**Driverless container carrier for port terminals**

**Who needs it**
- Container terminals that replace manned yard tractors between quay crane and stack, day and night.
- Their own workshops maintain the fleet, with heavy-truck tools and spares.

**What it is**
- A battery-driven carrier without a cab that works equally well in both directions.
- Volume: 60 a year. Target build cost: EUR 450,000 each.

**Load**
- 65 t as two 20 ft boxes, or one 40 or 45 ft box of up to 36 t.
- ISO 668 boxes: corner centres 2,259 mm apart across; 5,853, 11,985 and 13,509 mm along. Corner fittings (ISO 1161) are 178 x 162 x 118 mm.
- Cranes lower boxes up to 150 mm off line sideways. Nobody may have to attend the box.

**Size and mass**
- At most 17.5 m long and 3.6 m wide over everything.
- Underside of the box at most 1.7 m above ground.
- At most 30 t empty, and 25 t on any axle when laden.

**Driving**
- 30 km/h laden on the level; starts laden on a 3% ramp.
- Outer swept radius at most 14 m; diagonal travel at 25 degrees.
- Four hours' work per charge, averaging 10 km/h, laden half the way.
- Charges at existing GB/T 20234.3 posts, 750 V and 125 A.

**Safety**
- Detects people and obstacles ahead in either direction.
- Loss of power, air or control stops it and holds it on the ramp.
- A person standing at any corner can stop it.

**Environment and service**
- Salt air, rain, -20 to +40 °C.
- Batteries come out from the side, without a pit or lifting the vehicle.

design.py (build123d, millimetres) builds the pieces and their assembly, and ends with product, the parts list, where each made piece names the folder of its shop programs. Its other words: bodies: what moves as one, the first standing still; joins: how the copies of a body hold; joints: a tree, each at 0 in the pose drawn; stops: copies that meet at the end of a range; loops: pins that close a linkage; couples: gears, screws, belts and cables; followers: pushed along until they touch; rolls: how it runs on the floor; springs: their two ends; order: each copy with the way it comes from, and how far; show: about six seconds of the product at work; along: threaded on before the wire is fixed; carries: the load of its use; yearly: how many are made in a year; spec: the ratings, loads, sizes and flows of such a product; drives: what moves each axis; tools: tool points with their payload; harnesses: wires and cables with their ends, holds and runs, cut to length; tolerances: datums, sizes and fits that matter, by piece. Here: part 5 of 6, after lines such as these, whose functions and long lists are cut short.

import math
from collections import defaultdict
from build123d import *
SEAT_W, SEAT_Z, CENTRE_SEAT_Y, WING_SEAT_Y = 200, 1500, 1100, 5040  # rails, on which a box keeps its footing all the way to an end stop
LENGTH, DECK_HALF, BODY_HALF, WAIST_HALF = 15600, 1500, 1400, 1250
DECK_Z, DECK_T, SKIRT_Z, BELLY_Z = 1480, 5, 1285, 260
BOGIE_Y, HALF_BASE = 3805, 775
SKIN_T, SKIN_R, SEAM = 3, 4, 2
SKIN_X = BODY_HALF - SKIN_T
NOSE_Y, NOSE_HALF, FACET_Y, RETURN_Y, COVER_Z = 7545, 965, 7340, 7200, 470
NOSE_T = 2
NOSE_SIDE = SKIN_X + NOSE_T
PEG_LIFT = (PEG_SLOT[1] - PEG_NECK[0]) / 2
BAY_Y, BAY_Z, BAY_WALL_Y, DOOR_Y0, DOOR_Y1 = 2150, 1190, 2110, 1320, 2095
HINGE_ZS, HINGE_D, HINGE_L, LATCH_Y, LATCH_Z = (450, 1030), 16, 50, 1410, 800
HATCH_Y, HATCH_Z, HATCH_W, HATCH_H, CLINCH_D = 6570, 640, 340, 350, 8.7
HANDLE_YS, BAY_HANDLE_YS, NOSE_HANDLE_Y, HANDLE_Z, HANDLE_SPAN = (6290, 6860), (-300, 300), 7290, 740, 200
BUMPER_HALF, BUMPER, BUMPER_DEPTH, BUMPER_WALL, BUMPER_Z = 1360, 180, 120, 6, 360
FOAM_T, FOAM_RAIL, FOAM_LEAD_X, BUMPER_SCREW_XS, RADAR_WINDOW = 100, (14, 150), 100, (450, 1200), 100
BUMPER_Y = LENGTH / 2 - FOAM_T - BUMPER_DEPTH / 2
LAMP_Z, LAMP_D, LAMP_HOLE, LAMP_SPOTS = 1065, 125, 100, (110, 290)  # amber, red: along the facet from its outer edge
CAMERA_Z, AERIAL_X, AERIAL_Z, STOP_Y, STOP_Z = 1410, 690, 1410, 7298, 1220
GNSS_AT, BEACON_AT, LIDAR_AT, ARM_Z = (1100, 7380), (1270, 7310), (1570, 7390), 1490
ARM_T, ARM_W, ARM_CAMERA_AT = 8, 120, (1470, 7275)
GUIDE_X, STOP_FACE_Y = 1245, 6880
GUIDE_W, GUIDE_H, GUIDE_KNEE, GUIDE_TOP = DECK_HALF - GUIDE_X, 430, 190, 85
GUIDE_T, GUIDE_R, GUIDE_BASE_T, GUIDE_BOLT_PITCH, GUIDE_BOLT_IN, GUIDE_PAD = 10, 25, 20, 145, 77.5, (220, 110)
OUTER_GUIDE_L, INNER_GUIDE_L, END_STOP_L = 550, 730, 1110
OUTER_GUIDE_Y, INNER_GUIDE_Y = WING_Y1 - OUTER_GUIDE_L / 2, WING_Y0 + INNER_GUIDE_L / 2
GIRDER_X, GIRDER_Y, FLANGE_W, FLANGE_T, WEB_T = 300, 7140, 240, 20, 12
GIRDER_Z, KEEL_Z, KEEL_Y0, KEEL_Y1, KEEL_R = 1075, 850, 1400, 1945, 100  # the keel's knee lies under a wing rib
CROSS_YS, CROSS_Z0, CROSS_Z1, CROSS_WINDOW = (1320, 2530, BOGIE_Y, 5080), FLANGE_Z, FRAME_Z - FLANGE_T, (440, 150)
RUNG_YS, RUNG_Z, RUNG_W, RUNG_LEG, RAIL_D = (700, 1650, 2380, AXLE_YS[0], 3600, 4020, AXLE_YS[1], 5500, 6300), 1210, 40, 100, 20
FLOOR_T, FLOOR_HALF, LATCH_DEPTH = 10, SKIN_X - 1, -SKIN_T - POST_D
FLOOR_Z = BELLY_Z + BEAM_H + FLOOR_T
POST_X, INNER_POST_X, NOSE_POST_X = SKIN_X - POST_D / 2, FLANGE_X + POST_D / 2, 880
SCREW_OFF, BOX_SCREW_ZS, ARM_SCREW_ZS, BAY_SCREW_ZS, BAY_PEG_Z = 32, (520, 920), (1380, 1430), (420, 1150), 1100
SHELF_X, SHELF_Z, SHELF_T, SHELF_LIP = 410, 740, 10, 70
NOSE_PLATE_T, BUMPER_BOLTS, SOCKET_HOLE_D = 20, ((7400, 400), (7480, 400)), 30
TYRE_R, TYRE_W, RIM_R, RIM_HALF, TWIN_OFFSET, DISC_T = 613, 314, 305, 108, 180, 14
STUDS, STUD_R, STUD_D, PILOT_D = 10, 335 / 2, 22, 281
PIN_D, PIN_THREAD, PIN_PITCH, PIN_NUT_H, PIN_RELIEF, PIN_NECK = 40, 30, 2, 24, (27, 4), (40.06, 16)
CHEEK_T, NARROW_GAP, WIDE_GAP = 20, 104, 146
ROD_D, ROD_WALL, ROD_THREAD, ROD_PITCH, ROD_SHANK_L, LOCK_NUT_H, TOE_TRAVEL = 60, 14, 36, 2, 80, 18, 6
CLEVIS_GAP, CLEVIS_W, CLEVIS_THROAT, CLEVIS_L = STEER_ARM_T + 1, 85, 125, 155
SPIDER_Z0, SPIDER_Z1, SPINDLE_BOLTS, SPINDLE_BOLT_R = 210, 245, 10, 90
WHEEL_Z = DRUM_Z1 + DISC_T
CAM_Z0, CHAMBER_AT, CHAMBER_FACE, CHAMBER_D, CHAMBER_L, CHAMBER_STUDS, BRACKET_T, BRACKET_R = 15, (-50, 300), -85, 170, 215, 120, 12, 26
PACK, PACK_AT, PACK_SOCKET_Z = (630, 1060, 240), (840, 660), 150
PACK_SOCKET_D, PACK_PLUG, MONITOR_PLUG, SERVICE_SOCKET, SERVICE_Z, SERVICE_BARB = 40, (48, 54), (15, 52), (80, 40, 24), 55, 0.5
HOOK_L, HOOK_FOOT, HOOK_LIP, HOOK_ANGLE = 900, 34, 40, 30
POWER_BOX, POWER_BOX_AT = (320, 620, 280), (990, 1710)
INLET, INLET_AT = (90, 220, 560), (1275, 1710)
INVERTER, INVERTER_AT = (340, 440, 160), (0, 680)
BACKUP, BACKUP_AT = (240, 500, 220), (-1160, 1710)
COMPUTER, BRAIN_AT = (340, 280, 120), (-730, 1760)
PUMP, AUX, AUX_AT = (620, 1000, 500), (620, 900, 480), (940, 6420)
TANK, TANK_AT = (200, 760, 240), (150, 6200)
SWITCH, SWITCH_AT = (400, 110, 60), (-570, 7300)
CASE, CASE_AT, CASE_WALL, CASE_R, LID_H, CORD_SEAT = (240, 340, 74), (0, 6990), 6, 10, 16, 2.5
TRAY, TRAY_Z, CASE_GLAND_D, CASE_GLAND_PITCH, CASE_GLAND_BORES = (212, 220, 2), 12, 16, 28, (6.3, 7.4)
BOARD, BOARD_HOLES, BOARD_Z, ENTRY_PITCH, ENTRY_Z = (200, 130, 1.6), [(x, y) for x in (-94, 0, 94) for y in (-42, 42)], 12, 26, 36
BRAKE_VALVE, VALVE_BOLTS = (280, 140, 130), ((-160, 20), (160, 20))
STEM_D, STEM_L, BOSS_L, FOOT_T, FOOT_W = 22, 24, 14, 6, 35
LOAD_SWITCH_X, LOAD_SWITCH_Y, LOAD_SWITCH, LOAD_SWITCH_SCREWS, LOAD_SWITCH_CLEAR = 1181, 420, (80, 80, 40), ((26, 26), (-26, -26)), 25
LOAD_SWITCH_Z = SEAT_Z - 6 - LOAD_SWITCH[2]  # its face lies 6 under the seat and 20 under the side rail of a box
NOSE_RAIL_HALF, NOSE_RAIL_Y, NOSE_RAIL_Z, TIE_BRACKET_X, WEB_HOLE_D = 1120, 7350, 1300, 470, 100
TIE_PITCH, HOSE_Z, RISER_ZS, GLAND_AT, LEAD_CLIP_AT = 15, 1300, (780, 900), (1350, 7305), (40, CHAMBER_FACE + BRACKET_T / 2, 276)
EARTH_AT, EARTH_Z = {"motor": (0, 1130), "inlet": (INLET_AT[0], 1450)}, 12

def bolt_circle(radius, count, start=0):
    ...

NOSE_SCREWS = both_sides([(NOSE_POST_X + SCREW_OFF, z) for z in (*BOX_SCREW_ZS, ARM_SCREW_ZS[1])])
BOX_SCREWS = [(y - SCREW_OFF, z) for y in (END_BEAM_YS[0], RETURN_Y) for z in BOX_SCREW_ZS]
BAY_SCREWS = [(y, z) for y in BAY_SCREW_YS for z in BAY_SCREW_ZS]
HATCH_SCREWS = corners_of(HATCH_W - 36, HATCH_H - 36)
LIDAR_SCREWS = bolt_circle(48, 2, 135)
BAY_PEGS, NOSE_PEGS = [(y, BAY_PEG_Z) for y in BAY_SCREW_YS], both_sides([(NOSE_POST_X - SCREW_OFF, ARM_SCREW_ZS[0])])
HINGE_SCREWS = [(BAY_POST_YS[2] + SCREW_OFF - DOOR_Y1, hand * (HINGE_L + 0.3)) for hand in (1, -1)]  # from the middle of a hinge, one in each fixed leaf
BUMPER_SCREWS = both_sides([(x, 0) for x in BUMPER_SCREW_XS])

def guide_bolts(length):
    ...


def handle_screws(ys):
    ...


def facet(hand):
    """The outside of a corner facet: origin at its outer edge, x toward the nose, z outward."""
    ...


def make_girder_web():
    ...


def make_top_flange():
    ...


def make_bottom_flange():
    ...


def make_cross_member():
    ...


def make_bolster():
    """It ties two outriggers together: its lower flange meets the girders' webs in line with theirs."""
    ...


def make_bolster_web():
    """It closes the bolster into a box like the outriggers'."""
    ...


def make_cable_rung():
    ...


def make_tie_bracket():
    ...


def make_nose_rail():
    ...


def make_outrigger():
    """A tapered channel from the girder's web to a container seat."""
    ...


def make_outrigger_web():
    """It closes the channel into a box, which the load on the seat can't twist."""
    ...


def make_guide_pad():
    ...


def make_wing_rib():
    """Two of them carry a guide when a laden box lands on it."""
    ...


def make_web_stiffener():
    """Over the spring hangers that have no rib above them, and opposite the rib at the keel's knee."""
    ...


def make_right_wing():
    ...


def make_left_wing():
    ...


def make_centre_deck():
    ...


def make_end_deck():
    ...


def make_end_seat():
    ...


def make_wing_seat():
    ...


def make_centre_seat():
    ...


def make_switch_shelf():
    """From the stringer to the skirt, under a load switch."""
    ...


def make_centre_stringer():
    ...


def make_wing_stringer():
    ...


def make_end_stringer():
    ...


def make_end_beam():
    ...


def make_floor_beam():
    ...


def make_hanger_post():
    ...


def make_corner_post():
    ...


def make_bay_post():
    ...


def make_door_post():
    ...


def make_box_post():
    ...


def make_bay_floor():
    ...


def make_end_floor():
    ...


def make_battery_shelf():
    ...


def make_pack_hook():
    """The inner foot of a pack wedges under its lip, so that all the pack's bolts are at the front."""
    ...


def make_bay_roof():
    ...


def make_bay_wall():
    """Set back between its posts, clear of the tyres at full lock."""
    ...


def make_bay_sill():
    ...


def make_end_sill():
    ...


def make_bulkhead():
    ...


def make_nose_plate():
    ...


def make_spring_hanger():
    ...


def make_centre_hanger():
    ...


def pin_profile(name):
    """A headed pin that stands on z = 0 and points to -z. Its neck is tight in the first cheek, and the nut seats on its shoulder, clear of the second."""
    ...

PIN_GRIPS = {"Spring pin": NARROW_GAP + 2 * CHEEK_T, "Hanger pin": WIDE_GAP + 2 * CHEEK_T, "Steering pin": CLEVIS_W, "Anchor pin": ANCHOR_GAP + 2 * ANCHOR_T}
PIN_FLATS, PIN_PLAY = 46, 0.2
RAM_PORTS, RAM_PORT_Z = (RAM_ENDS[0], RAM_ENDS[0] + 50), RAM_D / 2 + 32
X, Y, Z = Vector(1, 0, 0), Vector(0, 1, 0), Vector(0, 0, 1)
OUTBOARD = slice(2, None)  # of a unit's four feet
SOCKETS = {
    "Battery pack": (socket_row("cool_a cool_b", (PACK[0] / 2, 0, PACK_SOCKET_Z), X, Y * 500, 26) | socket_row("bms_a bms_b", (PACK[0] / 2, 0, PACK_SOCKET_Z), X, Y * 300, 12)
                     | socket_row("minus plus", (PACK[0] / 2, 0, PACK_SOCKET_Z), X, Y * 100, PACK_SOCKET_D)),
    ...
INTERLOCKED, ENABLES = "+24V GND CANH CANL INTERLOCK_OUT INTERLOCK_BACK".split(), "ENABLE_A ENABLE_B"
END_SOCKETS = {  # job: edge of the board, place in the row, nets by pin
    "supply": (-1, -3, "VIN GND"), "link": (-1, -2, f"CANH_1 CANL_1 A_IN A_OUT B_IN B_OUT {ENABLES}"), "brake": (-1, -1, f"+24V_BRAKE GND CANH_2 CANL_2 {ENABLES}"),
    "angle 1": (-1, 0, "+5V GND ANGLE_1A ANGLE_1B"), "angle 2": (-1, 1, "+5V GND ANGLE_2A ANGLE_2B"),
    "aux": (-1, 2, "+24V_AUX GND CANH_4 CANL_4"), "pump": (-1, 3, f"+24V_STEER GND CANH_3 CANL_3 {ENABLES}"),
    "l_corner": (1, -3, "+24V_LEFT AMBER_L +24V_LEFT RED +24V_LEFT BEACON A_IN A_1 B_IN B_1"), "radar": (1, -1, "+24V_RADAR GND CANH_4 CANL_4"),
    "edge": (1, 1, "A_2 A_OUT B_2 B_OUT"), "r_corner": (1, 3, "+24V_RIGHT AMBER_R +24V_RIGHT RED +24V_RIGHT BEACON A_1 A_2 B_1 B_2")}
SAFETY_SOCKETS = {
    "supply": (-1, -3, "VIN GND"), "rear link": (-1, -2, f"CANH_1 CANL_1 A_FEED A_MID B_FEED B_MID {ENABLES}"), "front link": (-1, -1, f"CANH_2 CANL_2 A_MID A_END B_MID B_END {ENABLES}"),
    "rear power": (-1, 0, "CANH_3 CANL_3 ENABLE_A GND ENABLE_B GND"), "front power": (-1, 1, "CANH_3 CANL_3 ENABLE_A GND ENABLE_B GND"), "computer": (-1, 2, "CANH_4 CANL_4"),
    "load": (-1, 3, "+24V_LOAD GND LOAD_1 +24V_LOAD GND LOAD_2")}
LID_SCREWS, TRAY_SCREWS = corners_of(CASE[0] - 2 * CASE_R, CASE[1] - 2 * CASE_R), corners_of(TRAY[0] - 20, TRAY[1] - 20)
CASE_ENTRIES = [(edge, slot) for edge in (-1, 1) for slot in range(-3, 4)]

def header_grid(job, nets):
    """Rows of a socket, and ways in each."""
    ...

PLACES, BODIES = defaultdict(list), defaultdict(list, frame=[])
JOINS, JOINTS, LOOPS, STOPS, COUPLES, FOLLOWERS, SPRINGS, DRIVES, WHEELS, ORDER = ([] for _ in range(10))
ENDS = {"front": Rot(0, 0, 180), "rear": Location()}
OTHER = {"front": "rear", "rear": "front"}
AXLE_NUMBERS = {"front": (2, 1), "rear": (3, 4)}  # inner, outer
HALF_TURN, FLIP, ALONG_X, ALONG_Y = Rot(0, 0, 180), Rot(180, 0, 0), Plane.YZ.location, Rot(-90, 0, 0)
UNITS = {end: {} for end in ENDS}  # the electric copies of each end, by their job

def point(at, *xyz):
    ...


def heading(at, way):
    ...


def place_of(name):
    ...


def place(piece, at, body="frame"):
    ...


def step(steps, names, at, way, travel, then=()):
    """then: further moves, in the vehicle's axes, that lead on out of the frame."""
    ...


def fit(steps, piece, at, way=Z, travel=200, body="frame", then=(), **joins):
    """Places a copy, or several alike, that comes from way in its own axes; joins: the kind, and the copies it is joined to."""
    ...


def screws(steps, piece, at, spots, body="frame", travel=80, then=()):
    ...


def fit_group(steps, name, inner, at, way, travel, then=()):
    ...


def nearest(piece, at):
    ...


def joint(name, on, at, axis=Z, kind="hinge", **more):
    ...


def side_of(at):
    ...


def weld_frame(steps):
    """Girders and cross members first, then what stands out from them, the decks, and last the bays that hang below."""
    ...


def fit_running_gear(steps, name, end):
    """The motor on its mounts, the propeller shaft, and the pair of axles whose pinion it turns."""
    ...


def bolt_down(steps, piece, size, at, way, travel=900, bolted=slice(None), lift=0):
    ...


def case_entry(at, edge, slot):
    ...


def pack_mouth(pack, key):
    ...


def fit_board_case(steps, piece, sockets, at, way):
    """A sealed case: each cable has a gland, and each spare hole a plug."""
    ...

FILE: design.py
def fit_equipment(steps, name, end):
    units, floor = UNITS[name], end * Pos(0, 0, FLOOR_Z)
    units["brake valve"] = fit(steps, "Brake valve", end * Pos(0, BOGIE_Y, CROSS_Z0), -Z, 600)
    fit(steps, "Bolt M10x16", [end * Pos(x, BOGIE_Y + y, CROSS_Z0 - FOOT_T) * FLIP for x, y in VALVE_BOLTS], Z, 30)
    units["inverter"] = bolt_down(steps, "Inverter", INVERTER, floor * Pos(*INVERTER_AT), X, 1700, lift=HOOK_LIP)
    units["packs"] = [bolt_down(steps, "Battery pack", PACK, end * Pos(PACK_AT[0], s * PACK_AT[1], z), X, 1000, OUTBOARD) for s, z in ((1, FLOOR_Z), (-1, FLOOR_Z), (-1, SHELF_Z), (1, SHELF_Z))]
    units["plugs"] = {(pack, pole): fit(steps, "Pack plug", pack_mouth(pack, pole), Z, 300) for pack in units["packs"] for pole in ("minus", "plus")}
    *chained, last = [(pack, key) for pack in units["packs"] for key in ("bms_a", "bms_b")]
    units["plugs"] |= {mouth: fit(steps, "Monitor plug", pack_mouth(*mouth), Z, 300) for mouth in chained}
    fit(steps, "Loop plug", pack_mouth(*last), Z, 300)
    units["power"] = bolt_down(steps, "Power box", POWER_BOX, floor * Pos(*POWER_BOX_AT), X)
    units["inlet"] = bolt_down(steps, "Charging inlet", INLET, floor * Pos(*INLET_AT), X)
    units["inlet earth"] = fit(steps, "Earth stud", floor * Pos(*EARTH_AT["inlet"]), Z, 20, then=[heading(end, X * 400)])
    if name == "front":
        units["brain"] = bolt_down(steps, "Driving computer", COMPUTER, floor * Pos(*BRAIN_AT), -X)
    else:
        units["brain"] = fit_board_case(steps, "Safety board", SAFETY_SOCKETS, floor * Pos(*BRAIN_AT), -X)
    units["backup"] = bolt_down(steps, "Backup battery", BACKUP, floor * Pos(*BACKUP_AT), -X)
    units["tanks"] = [bolt_down(steps, "Air tank", TANK, floor * Pos(s * TANK_AT[0], TANK_AT[1]), Y, 1900) for s in (-1, 1)]
    units["pump"] = bolt_down(steps, "Hydraulic unit", PUMP, floor * Pos(*AUX_AT), X)
    units["aux"] = bolt_down(steps, "Air compressor" if name == "front" else "Battery chiller", AUX, floor * Pos(-AUX_AT[0], AUX_AT[1]), -X)
    units["switch"] = bolt_down(steps, "Sensor switch", SWITCH, floor * Pos(*SWITCH_AT), Y, 400)
    units["control"] = fit_board_case(steps, "End board", END_SOCKETS, floor * Pos(*CASE_AT), Y)
    shelves = [end * Pos(-LOAD_SWITCH_X, y, LOAD_SWITCH_Z) for y in (LOAD_SWITCH_Y, -LOAD_SWITCH_Y)]
    units["load"] = fit(steps, "Load switch", shelves, Z, 100)
    fit(steps, "Screw M6x30", [shelf * Pos(x, y, LOAD_SWITCH[2] / 2) for shelf in shelves for x, y in LOAD_SWITCH_SCREWS], Z, 80)


def fit_wheels(steps, units):
    for tag in (key for key in units if key[0].isdigit()):
        face, wheel, tyres = units[tag]["knuckle"] * ALONG_X * Pos(0, 0, WHEEL_Z), f"wheel {tag}", []
        for which, at in (("inner", face * FLIP), ("outer", face)):
            group = []
            rim = fit(group, "Wheel rim", at, body=wheel)
            casing, tread = (place(piece, at * Pos(0, 0, TWIN_OFFSET), wheel) for piece in ("Tyre", "Tyre tread"))
            step(group, [casing, tread], at, Z, 350)
            JOINS.extend([[casing, rim, "press"], [tread, casing, "glue"]])  # one bought tyre, its tread vulcanised on and its beads held by the air
            tyres.append(tread)
            fit_group(steps, f"{which} {wheel}", group, face, Z, 700)
        screws(steps, "Wheel nut", face * Pos(0, 0, DISC_T), bolt_circle(STUD_R, STUDS), wheel, 400)
        WHEELS.append([wheel, *tyres])


def fit_guide(steps, kind, length, at):
    group, edge = [], (length - GUIDE_T) / 2
    base = fit(group, f"{kind} base", at)
    back = fit(group, f"{kind} back", at * Pos(GUIDE_W - GUIDE_T / 2, 0, 0), X, weld=[base])
    ribs = [fit(group, "Guide rib", at * Pos(0, s * edge, 0), Y * s, weld=[base, back]) for s in (1, -1)]
    fit(group, f"{kind} face", at, Z, 450, weld=[base, back, *ribs])
    fit_group(steps, base, group, at, Z, 100)
    fit(steps, "Bolt M20x45", [at * Pos(x, y, -DECK_T - FLANGE_T) * FLIP for x, y in guide_bolts(length)], Z, 250, then=[heading(at, X * 900)])


def fit_stem(steps, piece, at, thickness):
    unit = fit(steps, piece, at, Z, 60)
    fit(steps, "Stem nut", at * Pos(0, 0, -thickness) * FLIP, Z, 30)
    return unit


def fit_handles(steps, skin, ys, thickness=SKIN_T):
    screws(steps, "Handle", skin, [(y, HANDLE_Z) for y in ys])
    fit(steps, "Screw M8x12", [skin * Pos(y, z, -thickness) * FLIP for y, z in handle_screws(ys)], Z, 30)


def fit_nose(steps, name, end):
    """Guides, bumper, end cover, lamps and sensors of one end."""
    units = UNITS[name]
    fit_guide(steps, "End stop", END_STOP_L, end * Pos(0, STOP_FACE_Y, DECK_Z) * Rot(0, 0, 90))
    for s in (1, -1):
        fit_guide(steps, "Outer guide", OUTER_GUIDE_L, end * Pos(GUIDE_X, s * OUTER_GUIDE_Y, DECK_Z))
        fit_guide(steps, "Inner guide", INNER_GUIDE_L, end * Pos(GUIDE_X, s * INNER_GUIDE_Y, DECK_Z))
    group, middle = [], end * Pos(0, BUMPER_Y, BUMPER_Z)
    bar = fit(group, "Bumper bar", middle)
    for hand in (1, -1):
        fit(group, "Bumper cap", middle * Pos(hand * (BUMPER_HALF - DECK_T / 2), 0, 0), X * hand, weld=[bar])
        fit(group, "Bumper lug", end * Pos(hand * (GIRDER_X + CHEEK_T), 0, 0), -Y, weld=[bar])
    fit(group, "Grommet", [middle * Pos(x, -BUMPER_DEPTH / 2, 0) * ALONG_Y for x in (0, FOAM_LEAD_X)], -Z, 30, snap=[bar])
    face = middle * Pos(0, BUMPER_DEPTH / 2, 0)
    units["radar"] = fit(group, "Radar", face * ALONG_Y)
    units["edge"] = place("Bumper rail", face)
    step(group, [units["edge"], place("Bumper edge", face)], face, Y, 200)
    fit(group, "Bolt M10x16", [face * Pos(x, -BUMPER_WALL, z) * Rot(90, 0, 0) for x, z in BUMPER_SCREWS])
    fit_group(steps, f"{name} bumper", group, end, Y, 400)
    for hand in (1, -1):
        fit(steps, "Bolt M20x40", [end * Pos(hand * (GIRDER_X + 1.5 * CHEEK_T), y, z) * Rot(0, 90 * hand, 0) for y, z in BUMPER_BOLTS], Z, 45,
            then=[[0, 0, 150], heading(end, Y * 600)])

    group, front = [], end * Pos(0, NOSE_Y, 0) * HALF_TURN * Rot(90, 0, 0)
    cover = fit(group, "End cover", end)
    units["camera"] = fit_stem(group, "Camera", front * Pos(0, CAMERA_Z), NOSE_T)
    units["aerial"] = fit_stem(group, "Radio aerial", front * Pos(-AERIAL_X, AERIAL_Z), NOSE_T)
    for hand, key in ((1, "r"), (-1, "l")):
        for lamp, along in zip(("Amber", "Red"), LAMP_SPOTS):
            units[f"{key}_{lamp.lower()}"] = fit(group, f"{lamp} lamp", end * facet(hand).location * Pos(along, 0), Z, 60, snap=[cover])
        units[f"{key}_stop"] = fit_stem(group, "Stop button", end * Pos(hand * NOSE_SIDE, STOP_Y, STOP_Z) * Rot(0, 90 * hand, 0), NOSE_T)
        fit_handles(group, end * Rot(0, 0, 90 - 90 * hand) * Pos(NOSE_SIDE, 0, 0) * ALONG_X, [hand * NOSE_HANDLE_Y], NOSE_T)
    screws(steps, "Cover peg", front * Pos(0, 0, -NOSE_T), NOSE_PEGS)
    fit_group(steps, f"{name} cover", group, end, Z, PEG_LIFT, [heading(end, Y * 500)])
    screws(steps, "Screw M8x12", front, NOSE_SCREWS)
    for hand, key, arm in ((1, "r", "Right sensor arm"), (-1, "l", "Left sensor arm")):
        side = end * (Location() if hand > 0 else HALF_TURN)
        screws(steps, "Screw M8x12", side * Pos(NOSE_SIDE, 0, 0) * ALONG_X, [(hand * (RETURN_Y + SCREW_OFF), z) for z in BOX_SCREW_ZS])
        fit(steps, arm, side, X)
        screws(steps, "Bolt M8x20", side * Pos(NOSE_SIDE + ARM_T, 0, 0) * ALONG_X, [(hand * (RETURN_Y + SCREW_OFF), z) for z in ARM_SCREW_ZS])
        top = side * Pos(LIDAR_AT[0], hand * LIDAR_AT[1], ARM_Z)
        units[f"{key}_lidar"] = fit(steps, "Lidar", top)
        units[f"{key}_near"] = fit(steps, "Near lidar", top * Pos(0, 0, -ARM_T), -Z)
        fit(steps, "Screw M6x30", [top * Pos(x, y, -ARM_T - 10) * FLIP for x, y in LIDAR_SCREWS])
        units[f"{key}_camera"] = fit_stem(steps, "Camera", side * Pos(ARM_CAMERA_AT[0], hand * ARM_CAMERA_AT[1], ARM_Z - ARM_T) * FLIP, ARM_T)
        units[f"{key}_gnss"] = fit(steps, "GNSS antenna", end * Pos(hand * GNSS_AT[0], GNSS_AT[1], DECK_Z))
        units[f"{key}_gland"] = fit(steps, "Cable gland", end * Pos(hand * GLAND_AT[0], GLAND_AT[1], DECK_Z))
        units[f"{key}_beacon"] = fit(steps, "Beacon", end * Pos(hand * BEACON_AT[0], BEACON_AT[1], DECK_Z))


def close_side(steps, name, side):
    """The covers and doors of one long side."""
    skin = side * Pos(BODY_HALF, 0, 0) * ALONG_X
    for hand, piece in ((1, "Right box cover"), (-1, "Left box cover")):
        group, middle = [], skin * Pos(hand * DOOR_Y0 / 2, 0)
        cover = fit(group, "Battery cover", side * Pos(SKIN_X, hand * DOOR_Y0 / 2, 0))
        fit_handles(group, middle, BAY_HANDLE_YS)
        screws(steps, "Cover peg", middle * Pos(0, 0, -SKIN_T), BAY_PEGS)
        fit_group(steps, cover, group, side, Z, PEG_LIFT, [heading(side, X * 200)])
        screws(steps, "Screw M8x12", middle, BAY_SCREWS)

        group = []
        cover = fit(group, piece, side)
        fit_handles(group, skin, [hand * y for y in HANDLE_YS])
        fit(group, "Clinch nut", [skin * Pos(hand * HATCH_Y + y, HATCH_Z + z, -SKIN_T) * FLIP for y, z in HATCH_SCREWS], Z, 20, press=[cover])
        fit(group, "Service hatch", skin * Pos(hand * HATCH_Y, HATCH_Z))
        screws(group, "Screw M6x10", skin * Pos(hand * HATCH_Y, HATCH_Z, SKIN_T), HATCH_SCREWS)
        fit_group(steps, cover, group, side, X, 1100)
        screws(steps, "Screw M8x12", skin, [(hand * y, z) for y, z in BOX_SCREWS])

        number, group = len(PLACES["Bay door"]) + 1, []
        post = nearest("Bay post", side * Pos(POST_X, hand * DOOR_Y0, FLOOR_Z))
        pivot, turn = side * Pos(BODY_HALF + HINGE_D / 2, hand * DOOR_Y1, 0), Location() if hand > 0 else FLIP
        lock = skin * Pos(hand * LATCH_Y, LATCH_Z) * (Location() if hand > 0 else HALF_TURN)
        door = joint(f"door {number}", "frame", pivot * Pos(0, 0, LATCH_Z), Z * hand, range=[0, 170], after={f"latch {number}": 90}, holds_by=[f"Latch cam-{number}", post])
        latch = joint(f"latch {number}", door, lock)  # its own stops and spring keep it to a quarter turn
        leaf = fit(group, "Bay door", side * Pos(BODY_HALF - SKIN_T / 2, 0, 0) * (Location() if hand > 0 else HALF_TURN), body=door)
        for z in HINGE_ZS:
            halves = [place("Door hinge", pivot * Pos(0, 0, z) * turn, door), place("Post hinge", pivot * Pos(0, 0, z) * turn)]
            step(group, halves, side, X, 40)
            JOINS.append([halves[0], leaf, "weld"])
        steps.insert(0, {"group": door, "steps": group})  # welded on the bench, and painted with the frame
        spindle = [place("Latch body", lock, door), place("Latch spindle", lock, latch)]
        step(group, spindle, lock, Z, 100)
        fit(group, "Stem nut", lock * Pos(0, 0, -SKIN_T) * FLIP, Z, 80, door)
        fit(group, "Latch cam", lock * Pos(0, 0, LATCH_DEPTH), -Z, 20, latch)
        fit(group, "Screw M6x10", lock * Pos(0, 0, LATCH_DEPTH - 4) * FLIP, Z, 20, latch)
        step(steps, ["@" + door], side, Y * hand, 40, [heading(side, X * 200)])
        screws(steps, "Screw M8x16", pivot * Pos(-4, 0, 0) * ALONG_X, [(hand * y, middle + z) for middle in HINGE_ZS for y, z in HINGE_SCREWS])


weld_frame(ORDER)
for end_name, end_place in ENDS.items():
    fit_running_gear(ORDER, end_name, end_place)
LOOMED_AFTER = ORDER[-1]["put"][0]  # the looms go in once motors and axles hang, and each further unit is connected as it slides in
for end_name, end_place in ENDS.items():
    fit_equipment(ORDER, end_name, end_place)
    fit_nose(ORDER, end_name, end_place)
WIRED_AFTER = ORDER[-1]["put"][0]
for board_case in (UNITS["front"]["control"], UNITS["rear"]["control"], UNITS["rear"]["brain"]):
    rim = board_case["case"] * Pos(0, 0, CASE[2])
    step(ORDER, [place("Board cover", rim), place("Lid gasket", rim)], rim, Z, 300, board_case["way out"])
    screws(ORDER, "Screw M6x30", rim * Pos(0, 0, LID_H), LID_SCREWS, travel=300, then=board_case["way out"])
for end_name, end_place in ENDS.items():
    fit(ORDER, "Service plug", [place_of(pack) * Pos(PACK[0] / 2, 0, SERVICE_Z) * ALONG_X for pack in UNITS[end_name]["packs"]], Z, 300)  # until now the strings are dead
    JOINS.extend([service_plug, pack, "snap"] for service_plug, pack in zip(ORDER[-1]["put"], UNITS[end_name]["packs"]))
    close_side(ORDER, end_name, end_place)
    fit_wheels(ORDER, UNITS[end_name])
SEATS_40 = [f"End seat-{k + 1}" for k in range(4)]
fit(ORDER, "Container", Pos(0, 0, SEAT_Z), Z, 600, rests=SEATS_40)


# ======== Wiring and hoses
# 618 V, 195 A: at each end four packs in series feed a power box (disconnect, fuses, precharge, contactors), and a bus tie joins the two boxes.
#   Each box feeds its inverter and through it the motor (95 mm2), its hydraulic unit (36 A), and the compressor or cooling unit (13 A).
#   Each pack has a contactor and a fused service plug, which goes in last and comes out first; until both are closed its touch-proof sockets are dead.
#   An interlock loop from the box feeds the contactors' coils. It runs along the monitoring cables through the bridge of every pack plug and service plug,
#   through the plugs of the auxiliaries, and through the lids over the terminals of box and inverter. No 24 V plug fits a 618 V socket.
# Charging, 125 A: the box talks to the charger over S+ and S-, and holds the inverters' torque off while CC2 shows a plug in the inlet.
# 24 V, 125 A: the converter in each power box, buffered by a lead battery, feeds the end board (4.2 A), the sensor switch (4 A) and the computer or safety board.
# End board: kingpin angle sensors, lamps, and by CAN the steering valves, brake modulator, radar and compressor or cooling unit, each behind a fuse of its own.
#   The modulator reads the wheel speeds and fills the brake chambers. The inverter reads the resolver and the winding's thermistors.
#   Lidars, cameras, antennas and radio hang on the sensor switch, which is linked to the computer.
# CAN: each board has four channels, and every bus is one twisted pair without stubs, with 120 ohms at each end. Safety board: 1 and 2 to the end boards,
#   3 from inverter to inverter through the power boxes, 4 to the computer. End board: 1 to the safety board, 2 brakes, 3 steering, 4 from radar to auxiliary.
#   A dual TVS diode clamps both lines behind each socket by which a bus leaves a board.
# Earth: the 618 V circuit floats, watched by an insulation monitor. Cases are bonded to the frame by their foot bolts, on pads left bare; the motors, on rubber,
#   and the inlets have straps.
# Stop: two loops with test pulses run through every corner button and both bumpers, each to its own force-guided relay on the safety board. ENABLE_A and ENABLE_B
#   each feed one safe-torque-off input of both inverters, through the power boxes, one dump valve in both brake valves, and one safe-torque-off input and one
#   safety valve in both hydraulic units (1.6 A a line). When either drops, traction and pumps are off, the spring chambers are vented, the accumulators are dumped
#   and the rams are locked where they stand, with no software or bus in the way.
HARNESSES = []
PLUG_LENGTHS = {"M12 power": 46, "M12": 40, "M17": 52, "M23": 64, "M40": 90, "SB50": 32, "Deutsch": 26, "ring": 11, "screw": 2, "": 0}
IN_ORDER, SUPPLY_PINS, SENSOR_PINS, CAN_PINS = range(1, 11), (1, 3), (1, 3, 4, 2), (2, 3, 4, 5)  # M12: plus, minus, then outputs (IEC 60947-5-2) or CANH, CANL (CiA 303)
COLOURS = "brown blue white black grey pink violet orange red yellow".split()
HIGH_VOLTAGE, SIGNAL_4, ETHERNET = ("1x95 sheathed silicone cable 1000 V orange", 17.5), ("4x0.5 screened cable", 6.2), ("Cat6 cable", 5.5)
SIGNAL_8, SENSOR_LEAD, AIR_HOSE, OIL_HOSE, COOLANT_HOSE = ("8x0.34 screened cable in twisted pairs", 7.3), ("4x0.34 robot cable", 5), ("air brake hose", 13), ("hydraulic hose", 17), ("coolant hose", 18)
CAN_2, CAN_4, CAN_6, CAN_8 = ((f"{cores} screened cable with 120 ohm twisted pair", d) for cores, d in (("2x0.5", 5.5), ("4x0.5", 6.2), ("6x0.5", 7.2), ("8x0.34", 7.3)))
ANGLE_LEAD, TRUNK_YS = ("4x0.34 screened robot cable", 6), RUNG_YS[2:]


class Node:
    """An end or a hold of a harness. At a tie the bundle lies on a bar whose face looks along up."""

    def __init__(self, at, spot, way, up=None, plug=0, **words):
        self.at, self.way = Vector(point(at, *spot)), Vector(heading(at, way))
        self.up, self.plug, self.words = Vector(heading(at, up or Vector())), plug, words


def plug(copy, by, spot, out, **more):
    return Node(place_of(copy), spot, out, plug=next(length for kind, length in PLUG_LENGTHS.items() if by.startswith(kind)), on=copy, by=by, keyed="label", **more)


def socket(copy, key, by="fitting", **more):
    foot, out, _ = SOCKETS[copy.rpartition("-")[0]][key]
    return plug(copy, by, foot + out * BOSS_L, out, **more)


def terminal(copy, key, **more):
    return socket(copy, key, "screw", amps=250, mm2=95, **more)


def pole(units, pack, key, **more):
    drawn = units["plugs"][pack, key]
    return Node(place_of(drawn), (0, 0, PACK_PLUG[1] + 2 - BOSS_L), Z, on=pack, drawn=drawn, by="M40 1", keyed="coded by pole", amps=250, mm2=95, **more)


def monitor(units, pack, key, **more):
    drawn = units["plugs"][pack, "bms_" + key]
    return Node(place_of(drawn), (0, 0, MONITOR_PLUG[1] + 2 - BOSS_L), Z, on=pack, drawn=drawn, by="M12 8", **more)


def breakout(at, spot, along):
    """The end of a cable's jacket, sealed by a glue-lined boot; its cores go on in a sleeve."""
    return Node(at, spot, along, by="strip")


def board_plug(case, sockets, job):
    """A plug on a board, the gland in front of it, and its nets."""
    edge, slot, nets = sockets[job]
    behind = 8 if header_grid(job, nets)[1] > 1 else -4  # from the board's edge to where the free length starts
    header = Node(case["case"], (slot * ENTRY_PITCH, edge * BOARD[1] / 2, TRAY_Z + BOARD_Z + 6), Y * edge, plug=behind, board=case["board"], ref=f"J{list(sockets).index(job) + 1}",
                  fitted_in_place=True, after=WIRED_AFTER)
    return [header, Node(place_of(case["entries"][job]), (0, 0, 7), Z * edge, by=case["entries"][job], after=WIRED_AFTER)], nets.split()


def rungs(name, lane, ys=TRUNK_YS):
    return [Node(place_of(UNITS[name]["rungs"][y]), (lane * TIE_PITCH, 0, 0), Y, Z, tie=UNITS[name]["rungs"][y]) for y in ys]


def bracket(copy, back, under=False):
    return Node(place_of(copy), (TIE_BRACKET_X - back * TIE_PITCH, 0, -DECK_T * under), Y, -Z if under else Z, tie=copy)


def led(at, *spots):
    return [Vector(point(at, *spot)) for spot in spots]


def riser(name, hand, tier, back, lane):
    """From a bay over a bracket and up between the girders."""
    tie = bracket(UNITS[name]["risers"][hand, tier], back)
    y = abs(tie.at.Y)
    return [tie, *led(ENDS[name], (hand * 220, y, RISER_ZS[tier] + 50), (hand * min(abs(lane) * TIE_PITCH, 130), y, GIRDER_Z + 30))]


def crossing(name, lane):
    """Along the rungs from the bay of one end to that of the other."""
    return rungs(name, lane, RUNG_YS[1::-1]) + rungs(OTHER[name], -lane, RUNG_YS[:2])


def cable(kind, way, nets=(), amps=0.1, pins=(IN_ORDER, IN_ORDER), pilots=()):
    cores = [[net, str(pins[0][k]), str(pins[1][k]), *([f"{COLOURS[k]} 1 mm2", 0.1] if net in pilots else [COLOURS[k], amps])] for k, net in enumerate([*nets, *pilots])]
    return "cables", kind[1], way, lambda a, b: [{"kind": kind[0], "d": kind[1], "from": a, "to": b, **({"cores": cores} if cores else {})}]


def wires(kind, way, nets, amps, pins=(IN_ORDER, IN_ORDER)):
    return "wires", kind[1] * math.sqrt(len(nets)), way, lambda a, b: [[net, f"{a}.{pins[0][k]}", f"{b}.{pins[1][k]}", kind[0], amps] for k, net in enumerate(nets)]


def free_length(first, points, last):
    """The length of a smooth line from one node through the points to the next."""
    line = [first.at + first.way * first.plug, *points, last.at + last.way * last.plug]
    ways = [node.way * (1 if "on" in node.words or "board" in node.words else math.copysign(1, node.way.dot(near - node.at))) for node, near in ((first, line[1]), (last, line[-2]))]
    return math.ceil(Edge.make_spline(line, [ways[0], -ways[1]]).length + 1)


def harness(name, *lines, cover=None, after=LOOMED_AFTER):
    """Where a cable breaks out into wires, only these get the cover."""
    entry, names, spans = {"name": name, "after": after, "ends": {}, "holds": {}, "runs": []}, {}, set()
    for node in dict.fromkeys(node for _, _, way, _ in lines for node in way if isinstance(node, Node)):
        plugged = "on" in node.words or "board" in node.words
        group = "ends" if plugged or node.words.get("by") == "strip" else "holds"
        names[node] = f"{group[0]}{len(entry[group]) + 1}"
        sizes = sorted(d for _, d, way, _ in lines if any(node is other for other in way))
        node.at += node.up * (max(sum(sizes[-2:]), 1.2 * math.hypot(*sizes) * (len(sizes) > 2)) / 2 + 0.2)
        where = {"at": [round(v, 2) for v in node.at], "out" if plugged else "along": [round(v, 5) for v in node.way]}
        entry[group][names[node]] = node.words | ({"out": where["out"]} if "board" in node.words else where)
    for group, _, way, listed in lines:
        entry.setdefault(group, []).extend(listed(names[way[0]], names[way[-1]]))
        stops = [k for k, node in enumerate(way) if isinstance(node, Node)]
        for a, b in zip(stops, stops[1:]):
            if (span := frozenset((way[a], way[b]))) not in spans:
                spans.add(span)
                via = [names[way[a]], free_length(way[a], way[a + 1:b], way[b]), *([round(v, 1) for v in p] for p in way[a + 1:b]), names[way[b]]]
                entry["runs"].append({"via": via, "cover": cover} if cover and group == lines[-1][0] else via)
    HARNESSES.append(entry)


def wire_batteries(name, end, units):
    """Series links, monitoring chain and coolant loop of one string, all made up from the open side once the packs are in."""
    packs, box, (x, y), gap = units["packs"], units["power"], (PACK_AT[0] + PACK[0] / 2, PACK_AT[1]), 28 - DOOR_Y0
    low, high = FLOOR_Z + PACK_SOCKET_Z, SHELF_Z + PACK_SOCKET_Z
    links = ([(x + 170, y - 220, low), (x + 160, 0, low), (x + 170, 220 - y, low)],
             [(x + 170, -y - 220, low), (x + 150, gap, SHELF_Z - 40), (x + 160, -y - 400, high + 50), (x + 165, -y - 40, high + 20)],
             [(x + 150, 10 - y, high - 50), (x + 150, 0, high - 70), (x + 150, y - 10, high - 50)])
    for k, points in enumerate(links):
        harness(f"{name} link {k + 1}", cable(HIGH_VOLTAGE, [pole(units, packs[k], "minus"), *led(end, *points), pole(units, packs[k + 1], "plus")], [f"CELLS_{k + 1}"], 195), after=WIRED_AFTER)
    lower, upper = units["door brackets"][1]
    harness(f"{name} string",
            cable(HIGH_VOLTAGE, [pole(units, packs[0], "plus", after=WIRED_AFTER), *led(end, (x + 165, y + 210, low + 30)), bracket(lower, 8), terminal(box, "string_p")], ["+618V"], 195),
            cable(HIGH_VOLTAGE, [pole(units, packs[3], "minus", after=WIRED_AFTER), *led(end, (x + 165, y + 70, high + 50)), bracket(upper, 8),
                                 *led(end, (x + 130, 1520, high - 30), (x + 110, 1545, low + 150)), terminal(box, "string_n")], ["0V"], 195))
    links = (("a", "b", [(x + 110, y - 260, low), (x + 110, 260 - y, low)]), ("a", "a", [(x + 105, -y - 280, low), (x + 110, gap, SHELF_Z - 40), (x + 105, -y - 280, high)]),
             ("b", "a", [(x + 110, 260 - y, high), (x + 110, y - 260, high)]))
    for k, (out, into, points) in enumerate(links):
        harness(f"{name} monitor {k + 1}", cable(CAN_6, [monitor(units, packs[k], out), *led(end, *points), monitor(units, packs[k + 1], into)], INTERLOCKED, 0.5),
                after=WIRED_AFTER)
    harness(f"{name} monitor", cable(CAN_6, [socket(box, "bms", "M12 8"), bracket(lower, 7, True), *led(end, (x + 110, y + 280, low)),
                                             monitor(units, packs[0], "b", after=WIRED_AFTER)], INTERLOCKED, 0.5))

    hand, chiller = side_of(end * Pos(X)), UNITS["rear"]["aux"]
    order, (near, far) = (packs if hand > 0 else [packs[k] for k in (1, 0, 3, 2)]), ("cool_b", "cool_a")[::hand]
    links = ((far, near, [(x + 120, 260, low - 30), (x + 135, 0, low - 30), (x + 120, -260, low - 30)]),
             (far, far, [(x + 85, -y - 380, low + 30), (x + 75, gap, SHELF_Z - 30), (x + 85, -y - 390, high - 10)]),
             (near, far, [(x + 120, -260, high + 20), (x + 135, 0, high + 20), (x + 120, 260, high + 20)]))
    for k, (out, into, points) in enumerate(links):
        harness(f"{name} pack hose {k + 1}", cable(COOLANT_HOSE, [socket(order[k], out), *(Vector(hand * p[0], *p[1:]) for p in points), socket(order[k + 1], into)]), after=WIRED_AFTER)
    trunk = riser("rear", hand, 1, 8, hand * 11) + rungs("rear", hand * 11)
    ways = ([(x - 20, 1420, 680), (800, 1640, 850), (660, 1930, 910)], [(x - 80, 1510, 990), (800, 1700, 950), (660, 1950, 930)])
    harness(f"{name} pack coolant", *(cable(COOLANT_HOSE, [socket(pack, near, after=WIRED_AFTER), bracket(tie, 5), *(Vector(hand * p[0], *p[1:]) for p in points), *trunk,
                                                           *down_to(socket(chiller, f"{name}_{port}"), hand * 130)])
                                      for pack, tie, points, port in zip(order[::3], UNITS["rear"]["door brackets"][hand], ways, ("feed", "back"))))


def down_to(node, x):
    """From the last rung down between the girders to a socket that faces the middle of an end box."""
    way = math.copysign(1, node.at.Y)
    return [Vector(way * x, way * (RUNG_YS[-1] + 190), GIRDER_Z + 20), node.at + node.way * 300 + Z * 50, node]


def wire_drive(name, end, units):
    box, inverter, motor = units["power"], units["inverter"], units["motor"][0]
    harness(f"{name} DC link", *(cable(HIGH_VOLTAGE, [terminal(box, out), *led(end, (500, y, 540)), bracket(units["post bracket"], back), *led(end, (x, 950, 480)), terminal(inverter, into)], [net], 195)
                                 for out, into, net, y, back, x in (("drive_n", "minus", "0V", 1570, 6, 350), ("drive_p", "plus", "+618V", 1630, 4, 310))))
    harness(f"{name} inverter control", cable(CAN_8, [socket(box, "drive", "M12 8"), *led(end, (500, 1520, 480)), bracket(units["post bracket"], 8), *led(end, (380, 760, 460)),
                                                         socket(inverter, "control", "M12 8")], [*INTERLOCKED, "STO_A", "STO_B"]))
    for phase in "uvw":
        harness(f"{name} phase {phase}", cable(HIGH_VOLTAGE, [terminal(inverter, phase), terminal(motor, phase)], [phase.upper()], 195))
    harness(f"{name} resolver", cable(SIGNAL_8, [socket(unit, "resolver", "M12 8") for unit in (inverter, motor)], "REF+ REF- SIN+ SIN- COS+ COS- WINDING_TEMP WINDING_RETURN".split()))
    harness(f"{name} motor hose", cable(COOLANT_HOSE, [socket(inverter, "cool_a"), socket(motor, "cool_a")]))
    for out, into, net in (("minus", "charge_n", "0V"), ("plus", "charge_p", "+618V")):
        harness(f"{name} charge {out}", cable(HIGH_VOLTAGE, [terminal(units["inlet"], out), terminal(box, into)], [net], 125))
    harness(f"{name} charge signal", cable(SIGNAL_8, [socket(units["inlet"], "signal", "M12 8"), *led(end, (POWER_BOX_AT[0] + 75, POWER_BOX_AT[1], 790)), socket(box, "charge_signal", "M12 8")],
                                           "S+ S- CC2 A+ A- TEMP_P TEMP_N TEMP_RETURN".split()))
    for job, unit, after in (("motor", motor, LOOMED_AFTER), ("inlet", units["inlet"], WIRED_AFTER)):
        way = [terminal(unit, "earth"), plug(units[f"{job} earth"], "ring M8", (0, 0, EARTH_Z), Y)]
        harness(f"{name} {job} earth", wires(("25 mm2 green-yellow", 8.7), way, ["PE"], 0), after=after)

    trunk, (supply, nets) = riser(name, 1, 1, 5, 13) + rungs(name, 13), board_plug(units["control"], END_SOCKETS, "supply")
    harness(f"{name} auxiliaries",
            cable(("2x16 screened cable 1000 V orange with pilot pair", 17), [socket(box, "pump", "M40 4"), *trunk, *down_to(socket(units["pump"], "power", "M40 4"), 150)],
                  ["+618V", "0V"], 36, pilots=["INTERLOCK_1", "INTERLOCK_2"]),
            cable(("2x2.5 screened cable 1000 V orange with pilot pair", 9.5), [socket(box, "aux", "M23 4"), *trunk, *down_to(socket(units["aux"], "power", "M23 4"), 130)],
                  ["+618V", "0V"], 13, pilots=["INTERLOCK_2", "INTERLOCK_3"]))
    trunk = riser(name, 1, 0, 8, 9) + rungs(name, 9 if name == "rear" else -9)
    harness(f"{name} 24 V", cable(("2x0.75 cable", 6), [socket(box, "end", "M12 power 4"), *trunk, *down_to_board(supply)], nets, 4.2, (SUPPLY_PINS, IN_ORDER)),
            cable(("2x1.5 cable", 7.2), [socket(box, "switch", "M12 power 4"), *trunk, *led(end, (100, 6550, 1050), (-380, 6750, 650), (-620, 6950, 600), (-540, 7200, 580)),
                                         socket(units["switch"], "supply", "M12 power 4")], ["+24V", "GND"], 4, (SUPPLY_PINS, SUPPLY_PINS)))
    over = [bracket(units["risers"][hand, 0], 4) for hand in (1, -1)]
    harness(f"{name} backup", cable(("2x16 cable", 16), [socket(box, "backup", "SB50 2"), *over, *led(end, (-1000, 1890, 790)), socket(units["backup"], "lead", "SB50 2")], ["+24V", "GND"], 40))


def down_to_board(nodes):
    header, entry = nodes
    way = math.copysign(1, entry.at.Y)
    return [Vector(entry.at.X, way * (RUNG_YS[-1] + 260), GIRDER_Z), entry.at + Vector(0, -way * 125, 120), entry, header]


def from_brain(nodes):
    """Out of the computer or the safety board, and round toward the riser."""
    foot = nodes[-1].at + nodes[0].way * (nodes[-1].plug + 90)
    return [*nodes, foot + Z * 110, Vector(math.copysign(640, foot.X), math.copysign(1820, foot.Y), RISER_ZS[0] - 30)]

def wire_controls(name, end, units):
    case, safety, computer = units["control"], UNITS["rear"]["brain"], UNITS["front"]["brain"]
    (link, nets), (source, feeds) = board_plug(case, END_SOCKETS, "link"), board_plug(safety, SAFETY_SOCKETS, f"{name} link")
    way = riser("rear", -1, 0, 8, -7) + rungs(name, -6) if name == "rear" else riser("rear", -1, 1, 3, -10) + crossing("rear", -3) + rungs(name, 12)
    harness(f"{name} stop link", cable(CAN_8, from_brain(source) + way + down_to_board(link), [a if a == b else f"{a}>{b}" for a, b in zip(feeds, nets)], 0.6))
    source, nets = board_plug(safety, SAFETY_SOCKETS, f"{name} power")
    way = ([bracket(units["risers"][hand, 0], 1) for hand in (-1, 1)] if name == "rear"
           else riser("rear", -1, 1, 2, -9) + crossing("rear", -5) + riser(name, 1, 0, 1, 9)[::-1])
    harness(f"{name} enable", cable(CAN_6, [*from_brain(source), *way, socket(units["power"], "safety", "M17 6")], nets, 0.2))
    way = (riser("front", -1, 0, 8, -8) if name == "front" else riser("front", -1, 1, 3, 0) + crossing("front", 4)) + rungs(name, -13 if name == "rear" else 0)
    harness(f"{name} network", cable(ETHERNET, [*from_brain([socket(computer, name, "M12 8")]), *way, *led(end, (0, 6600, 1050), (-380, 6780, 680), (-600, 6950, 630), (-500, 7200, 600)),
                                                socket(units["switch"], "uplink", "M12 8")]))
    over = [bracket(units["risers"][hand, 0], 6) for hand in (-1, 1)]
    supply, load = ([board_plug(safety, SAFETY_SOCKETS, job)[0] for job in ("supply", "load")] if name == "rear"
                    else ([socket(computer, "supply", "M12 power 4")], [socket(computer, "load", "M12 8")]))
    harness(f"{name} control supply", cable(("2x0.75 cable", 6), [*from_brain(supply), *over, socket(units["power"], "brain", "M12 power 4")], ["VIN", "GND"],
                                            *((3.5, (IN_ORDER, SUPPLY_PINS)) if name == "rear" else (6, (SUPPLY_PINS, SUPPLY_PINS)))))
    way = [*load, *led(end, (-600, 1460, 520), (-560, 1440, 900)), bracket(units["high bracket"], 6), *led(end, (-550, 1050, 1130), (-600, 850, 1240)),
           breakout(end, (-950, 600, BAY_Z + 30), Vector(-1, -1, 0).normalized())]
    nets = SAFETY_SOCKETS["load"][2].split()
    harness(f"{name} load switches", cable(("6x0.5 cable", 7), way, nets),
            *(wires(("0.5 mm2 black", 1.7), [way[-1], *led(end, *points), plug(switch, "M12 4", (0, 0, -BOSS_L), -Z)], nets[k:k + 3], 0.1, (IN_ORDER[k:], SENSOR_PINS))
              for k, switch, points in zip((0, 3), units["load"], ([], [(-1120, 250, BAY_Z + 20), (-1160, -280, BAY_Z + 25)]))), cover="shrink")
    for job, hand, kind, by, pins in (("pump", 1, CAN_6, "M12 8", IN_ORDER), ("aux", -1, CAN_4, "M12 5", CAN_PINS)):
        nodes, nets = board_plug(case, END_SOCKETS, job)
        harness(f"{name} {job} control", cable(kind, [*nodes, *led(end, (70 + hand * 60, 6720, 430), (hand * 400, 6700, 640)), socket(units[job], "control", by)], nets, 1.2, (IN_ORDER, pins)),
                after=WIRED_AFTER)
    nodes, nets = board_plug(case, END_SOCKETS, "brake")
    harness(f"{name} brake control", cable(CAN_6, [socket(units["brake valve"], "control", "M12 8"), *led(end, (-20, 3480, 1060), (-60, 3440, 1170)), *rungs(name, -1, TRUNK_YS[2:]),
                                                      *down_to_board(nodes)], nets, 1.6))


def out_to_wheel(wheel, y):
    """Through the girder's web to the tie over a wheel."""
    tie = wheel["bracket"]
    return [*led(place_of(tie), (GIRDER_X - 60, y, 18)), Node(place_of(tie), (TIE_BRACKET_X - 3 * TIE_PITCH, y, 0), X, Z, tie=tie)]


def pipe_axles(name, end, units):
    valve = units["brake valve"]
    for k, number, lane in zip((2, 1), AXLE_NUMBERS[name], (5, 8) if name == "front" else (4, 7)):
        at, ram = units[f"axle {number}"], units[f"ram {number}"][0]
        trunk = rungs(name, lane, TRUNK_YS[6 - 2 * k:])
        ports = [plug(ram, "fitting", (x, 0, RAM_PORT_Z), Z) for x in RAM_PORTS]
        across = X * (trunk[0].at.X - (ports[0].at.X + ports[1].at.X) / 2)
        rises = [Vector(heading(end, Vector(0, y, z))) + across * share for y, z, share in ((-25, 360, 0.2), (-110, 640, 0.7))]
        harness(f"steering hoses {number}", *(cable(OIL_HOSE, [port, *(port.at + rise for rise in rises), *trunk,
                                                               *down_to(socket(units["pump"], f"{side}{k}"), lane * TIE_PITCH)]) for port, side in zip(ports, "ab")))
        for side in "LR":
            wheel = units[f"{number}{side}"]
            knuckle = wheel["knuckle"]
            hand, key = side_of(at.inverse() * knuckle), f"{'lr'[side_of(end * knuckle) > 0]}{k}"
            way = [Node(at, (hand * 100, 430, 490), Vector(0, -2, 1).normalized()), *led(at, (hand * 130, 110, 670)), *out_to_wheel(wheel, -6)]
            lines = [cable(AIR_HOSE, [socket(valve, f"{key}_{job}"), *way, *led(knuckle, (x - 20, -90, 720), (x - 45, -185, 560)), plug(wheel["chamber"], "fitting", (x, -CHAMBER_D / 2, -92), -Y)])
                     for job, x in (("service", 18), ("park", -18))]
            clip = Node(knuckle, LEAD_CLIP_AT, Z, by=wheel["clip"])
            lines.append(cable(SENSOR_LEAD, [socket(valve, f"{key}_speed", "M12 4", fitted_in_place=True), *way, *led(knuckle, (-50, -30, 690), (10, -80, 500)), clip, *led(knuckle, (50, -110, 120), (75, -128, 10)),
                                             plug(wheel["speed"], "lead", (0, 0, SPIDER_Z0 - 10), -Z)], ["SPEED+", "SPEED-"]))
            harness(f"brake lines {number}{side}", *lines)
            if "angle" in wheel:
                nodes, nets = board_plug(units["control"], END_SOCKETS, f"angle {k}")
                harness(f"angle sensor {number}", cable(ANGLE_LEAD, [plug(wheel["angle"], "M12 4", (0, 0, 34), Z), *led(knuckle, (0, 25, 520), (-60, 30, 700)), *out_to_wheel(wheel, 15)[::-1],
                                                                      *rungs(name, -2 - k if name == "rear" else k, TRUNK_YS[8 - 3 * k:]), *down_to_board(nodes)],
                                                        nets, pins=(SENSOR_PINS, IN_ORDER)))
    first, second = units["tanks"]
    compressor = UNITS["front"]["aux"]
    harness(f"{name} tank link", cable(AIR_HOSE, [socket(first, "inlet"), *led(end, (0, TANK_AT[1] - 240, 740)), socket(second, "inlet")]))
    harness(f"{name} brake air", cable(AIR_HOSE, [socket(valve, "air"), *led(end, (-10, 4250, 1010)), *rungs(name, -2, TRUNK_YS[4:]), *led(end, (20, 6470, GIRDER_Z)), socket(second, "outlet")]))
    way = ([] if name == "front" else [*led(end, (-100, 6470, GIRDER_Z)), *rungs(name, -5, RUNG_YS[:1:-1]), *rungs(name, -2, RUNG_YS[1::-1]), *rungs("front", 2, RUNG_YS[:2]), *rungs("front", 3)])
    feed = socket(compressor, name)
    harness(f"{name} air supply", cable(AIR_HOSE, [socket(first, "outlet"), *way, *(down_to(feed, 10) if way else [feed])]))


def wire_nose(name, end, units):
    def rail(x, up):
        return Node(end, Vector(x, NOSE_RAIL_Y, NOSE_RAIL_Z) + up * RAIL_D / 2, X, up, tie=units["rail"])

    def stem(job, by, **more):
        return plug(units[job], by, (0, 0, -STEM_L), -Z, **more)

    def port(job):
        return socket(units["switch"], job, "M12 8")

    for hand, key, ties in ((1, "r", (-330, 300, 720)), (-1, "l", (-720,))):
        way = [Node(end, (SWITCH_AT[0] - 60, SWITCH_AT[1] - hand * 25, 800), Z), *led(end, (ties[0] - hand * 110, NOSE_RAIL_Y - 45, NOSE_RAIL_Z)), *(rail(x, Z) for x in ties)]
        gland = [*led(end, (hand * 1000, 7350, 1322), (hand * 1250, 7330, 1320)), Node(end, (hand * GLAND_AT[0], GLAND_AT[1], DECK_Z), Z, by=units[f"{key}_gland"])]
        branches = {"gnss": [*led(end, (hand * 900, 7400, 1290), (hand * 1060, 7405, 1270)), stem(f"{key}_gnss", "M12 8")],
                    "lidar": [*gland, *led(end, (hand * 1368, 7345, 1555)), plug(units[f"{key}_lidar"], "M12 8", (-58 - BOSS_L, 0, 16), -X, fitted_in_place=True)],
                    "near": [*gland, *led(end, (hand * 1356, 7350, 1555), (hand * 1400, 7402, 1490)),
                             plug(units[f"{key}_near"], "M12 8", (-41 - BOSS_L, 0, -30), -X, fitted_in_place=True)],
                    "camera": [*gland, *led(end, (hand * 1410, 7290, 1600)), stem(f"{key}_camera", "M12 8", fitted_in_place=True)]}
        harness(f"{name} corner sensors {key}", *(cable(ETHERNET, [port(f"{key}_{job}"), *way, *branch]) for job, branch in branches.items()), cover="ties")

        nodes, nets = board_plug(units["control"], END_SOCKETS, f"{key}_corner")
        way = [*nodes, *led(end, (hand * 85, 7290, 500), (hand * 110, 7345, 1150)), rail(hand * 260, -Z), rail(hand * 740, -Z),
               breakout(end, (hand * 800, NOSE_RAIL_Y, NOSE_RAIL_Z - RAIL_D), X * hand)]
        ends = [*(plug(units[f"{key}_{lamp}"], "Deutsch 2", (0, 0, -40), -Z) for lamp in ("amber", "red")), stem(f"{key}_beacon", "Deutsch 2"), stem(f"{key}_stop", "M12 4")]
        turns = ([(hand * 1190, 7270, 1130)], [(hand * 1060, 7330, 1140)], [(hand * 1200, 7315, 1300)], [])
        harness(f"{name} corner lamps {key}", cable(("10x0.34 cable", 7.3), way, nets, 0.2),
                *(wires(("0.34 mm2 black", 1.5), [way[-1], *led(end, *turn), last], nets[k:k + count], 0.2, (IN_ORDER[k:], IN_ORDER))
                  for k, count, turn, last in zip((0, 2, 4, 6), (2, 2, 2, 4), turns, ends)), cover="shrink")
    way = [Node(end, (SWITCH_AT[0] + 120, SWITCH_AT[1] + 25, 800), Z), rail(-200, Y)]
    harness(f"{name} camera and radio", cable(ETHERNET, [port("camera"), *way, stem("camera", "M12 8")]), cable(ETHERNET, [port("aerial"), *way, rail(480, Y), stem("aerial", "M12 8")]))
    for job, kind, x, last in (("radar", CAN_4, 0, stem("radar", "lead")), ("edge", SIGNAL_4, FOAM_LEAD_X, plug(units["edge"], "lead", (FOAM_LEAD_X, 0, 0), -Y))):
        nodes, nets = board_plug(units["control"], END_SOCKETS, job)
        harness(f"{name} {job}", cable(kind, [*nodes, *led(end, (x, NOSE_Y - 45, BUMPER_Z + 2), (x, BUMPER_Y - BUMPER_DEPTH / 2, BUMPER_Z)), last], nets, 0.2), after=WIRED_AFTER)


def join_ends():
    """What runs from one end to the other: the bus tie, the computer's link to the safety board, and the coolant of motors and inverters."""
    front, rear = UNITS["front"], UNITS["rear"]
    way = riser("rear", 1, 1, 2, 12) + rungs("rear", 12, RUNG_YS[1::-1]) + [Z * (RUNG_Z + 70)] + rungs("front", 12, RUNG_YS[:2]) + riser("front", 1, 1, 2, 12)[::-1]
    harness("bus tie", *(cable(("1x70 screened cable 1000 V orange", 16.7), [terminal(rear["power"], key), *way, terminal(front["power"], key)], [net], 125)
                         for key, net in (("tie_n", "0V"), ("tie_p", "+618V"))))
    source, nets = board_plug(rear["brain"], SAFETY_SOCKETS, "computer")
    way = riser("rear", -1, 1, 1, 0) + crossing("rear", 2) + riser("front", -1, 1, 1, -3)[::-1]
    harness("computer link", cable(CAN_2, from_brain(source) + way + from_brain([socket(front["brain"], "can", "M12 5")])[::-1], nets, pins=(IN_ORDER, CAN_PINS[2:])))
    harness("inverter hose", cable(COOLANT_HOSE, [socket(units["inverter"], "cool_b") for units in (front, rear)]))
    harness("drive coolant feed", cable(COOLANT_HOSE, [socket(rear["motor"][0], "cool_b"), *rungs("rear", 2), *down_to(socket(rear["aux"], "drive_feed"), 2 * TIE_PITCH)]))
    harness("drive coolant return", cable(COOLANT_HOSE, [socket(front["motor"][0], "cool_b"), *led(HALF_TURN, (0, 1560, 1130), (-10, 1330, 1225)), *rungs("front", 0, RUNG_YS[:1]),
                                                         *rungs("rear", 0, RUNG_YS), *down_to(socket(rear["aux"], "drive_back"), 0)]))


for end_name, end_place in ENDS.items():
    for lay in (wire_batteries, wire_drive, wire_controls, pipe_axles, wire_nose):
        lay(end_name, end_place, UNITS[end_name])
join_ends()
# ======== The product
S355, S235, ALLOY, CASE_STEEL = "structural steel S355", "mild steel S235", "alloy steel 42CrMo4", "case-hardening steel 16MnCr5"
BLUE, TURQUOISE, YELLOW, GREY, BLACK, HUB_GREY = "#0c93dc paint", "#46e8c8 paint", "#e9c832 paint", "#8d959c paint", "#1d1f22 paint", "#55595e paint"
MOTOR = "liquid-cooled permanent-magnet motor 618 V 120 kW, 850 N m rated, 1200 N m peak, with resolver and thermistors"
BATTERY = "LiFePO4 battery pack 154.5 V 228 Ah 35 kWh with BMS, thermistors, contactor, fused service disconnect, touch-proof interlocked sockets and cold plate"
POWER_UNIT = ("hydraulic power unit 618 V 22 kW 18 MPa with two-channel safe torque off, accumulator, port reliefs, two CAN proportional valves, "
              "and two monitored 24 V 8 W safety valves, each of which locks the rams and dumps the accumulator unless powered")
FINAL_DRIVE = "bevel gearbox 37:8 with differential"
CARDAN, PROP = "double cardan joint 124 with splined yokes, 42 degrees, 6000 N m", "propeller shaft with two crosses and sliding spline, flanges ISO 7646 150"
RAM, CHAMBER = "double-acting hydraulic cylinder 125/70 x 340, 21 MPa", "spring brake chamber type 20/24, pneumatic actuator"
ANGLE_SENSOR = "two-channel absolute magnetic kingpin angle sensor 5 V"
CONTACT_BUMPER = "foam safety bumper 100x180x2720 on its aluminium rail, two normally closed channels, 24 V"
CASE_LID = "die-cast enclosure lid 340x240 with its gasket"
HINGE = "steel hinge 150 with one weld-on and two screw-on leaves"


def made(folder, material, finish, **more):
    return {"folder": folder, "material": material, "finish": finish, **more}


def bought(name, finish, kg=None, **more):
    return {"bought": name, "finish": finish, **({"grams": round(1000 * kg)} if kg else {"material": "steel"}), **more}


def thread(male, d, pitch, z0, z1, spot=(0, 0)):
    return {"male": male, "d": d, "pitch": pitch, "from": [*spot, z0], "to": [*spot, z1]}


def pin_thread(name):
    return thread(True, PIN_THREAD, PIN_PITCH, -PIN_GRIPS[name] - PIN_PLAY - PIN_RELIEF[1], pin_profile(name)[0][1])


def copies(name, piece):
    return [at * piece for at in PLACES[name]]


STEM, ENTRY_THREAD = thread(True, STEM_D, 1.5, 0, -STEM_L), thread(True, CASE_GLAND_D, 1.5, 0, -CASE_WALL)
CASE_THREADS = [*(thread(False, 6, 1, TRAY_Z, TRAY_Z - 10, spot) for spot in TRAY_SCREWS), *(thread(False, 6, 1, CASE[2], CASE[2] - 18, spot) for spot in LID_SCREWS),
                *({"male": False, "d": CASE_GLAND_D, "pitch": 1.5, "from": point(at), "to": point(at, 0, 0, -CASE_WALL)} for at in (case_entry(Location(), *spot) for spot in CASE_ENTRIES))]
PACK_THREADS = [{"male": True, "d": d, "pitch": 1 if d == 12 else 1.5, "from": list(foot), "to": list(foot + out * BOSS_L)}
                for key, (foot, out, d) in SOCKETS["Battery pack"].items() if not key.startswith("cool")]
CLEVIS_SHANK = {"male": True, "d": ROD_THREAD, "pitch": ROD_PITCH, "from": [CLEVIS_L, 0, 0], "to": [CLEVIS_L + ROD_SHANK_L, 0, 0]}

if __name__ == "__main__":
    assembly = Compound(children=[
        *copies("Girder web", make_girder_web()),  # Girder web
        *copies("Top flange", make_top_flange()),  # Top flange
        *copies("Bottom flange", make_bottom_flange()),  # Bottom flange
        *copies("Cross member", make_cross_member()),  # Cross member
        *copies("Bolster", make_bolster()),  # Bolster
        *copies("Bolster web", make_bolster_web()),  # Bolster web
        *copies("Cable rung", make_cable_rung()),  # Cable rung
        *copies("Tie bracket", make_tie_bracket()),  # Tie bracket
        *copies("Nose rail", make_nose_rail()),  # Nose rail
        *copies("End beam", make_end_beam()),  # End beam
        *copies("Outrigger", make_outrigger()),  # Outrigger
        *copies("Outrigger web", make_outrigger_web()),  # Outrigger web
        *copies("Wing rib", make_wing_rib()),  # Wing rib
        *copies("Web stiffener", make_web_stiffener()),  # Web stiffener
        *copies("Guide pad", make_guide_pad()),  # Guide pad
        *copies("Right wing", make_right_wing()),  # Right wing
        *copies("Left wing", make_left_wing()),  # Left wing
        *copies("Centre deck", make_centre_deck()),  # Centre deck
        *copies("End deck", make_end_deck()),  # End deck
        *copies("End seat", make_end_seat()),  # End seat
        *copies("Wing seat", make_wing_seat()),  # Wing seat
        *copies("Centre seat", make_centre_seat()),  # Centre seat
        *copies("Switch shelf", make_switch_shelf()),  # Switch shelf
        *copies("Centre stringer", make_centre_stringer()),  # Centre stringer
        *copies("Wing stringer", make_wing_stringer()),  # Wing stringer
        *copies("End stringer", make_end_stringer()),  # End stringer
        *copies("Hanger post", make_hanger_post()),  # Hanger post
        *copies("Corner post", make_corner_post()),  # Corner post
        *copies("Bay post", make_bay_post()),  # Bay post
        *copies("Door post", make_door_post()),  # Door post
        *copies("Box post", make_box_post()),  # Box post
        *copies("Floor beam", make_floor_beam()),  # Floor beam
        *copies("Bay floor", make_bay_floor()),  # Bay floor
        *copies("End floor", make_end_floor()),  # End floor
        *copies("Battery shelf", make_battery_shelf()),  # Battery shelf
        *copies("Pack hook", make_pack_hook()),  # Pack hook
        *copies("Bay roof", make_bay_roof()),  # Bay roof
        *copies("Bay wall", make_bay_wall()),  # Bay wall
        *copies("Bay sill", make_bay_sill()),  # Bay sill
        *copies("End sill", make_end_sill()),  # End sill
        *copies("Bulkhead", make_bulkhead()),  # Bulkhead
        *copies("Nose plate", make_nose_plate()),  # Nose plate
        *copies("Spring hanger", make_spring_hanger()),  # Spring hanger
        *copies("Centre hanger", make_centre_hanger()),  # Centre hanger
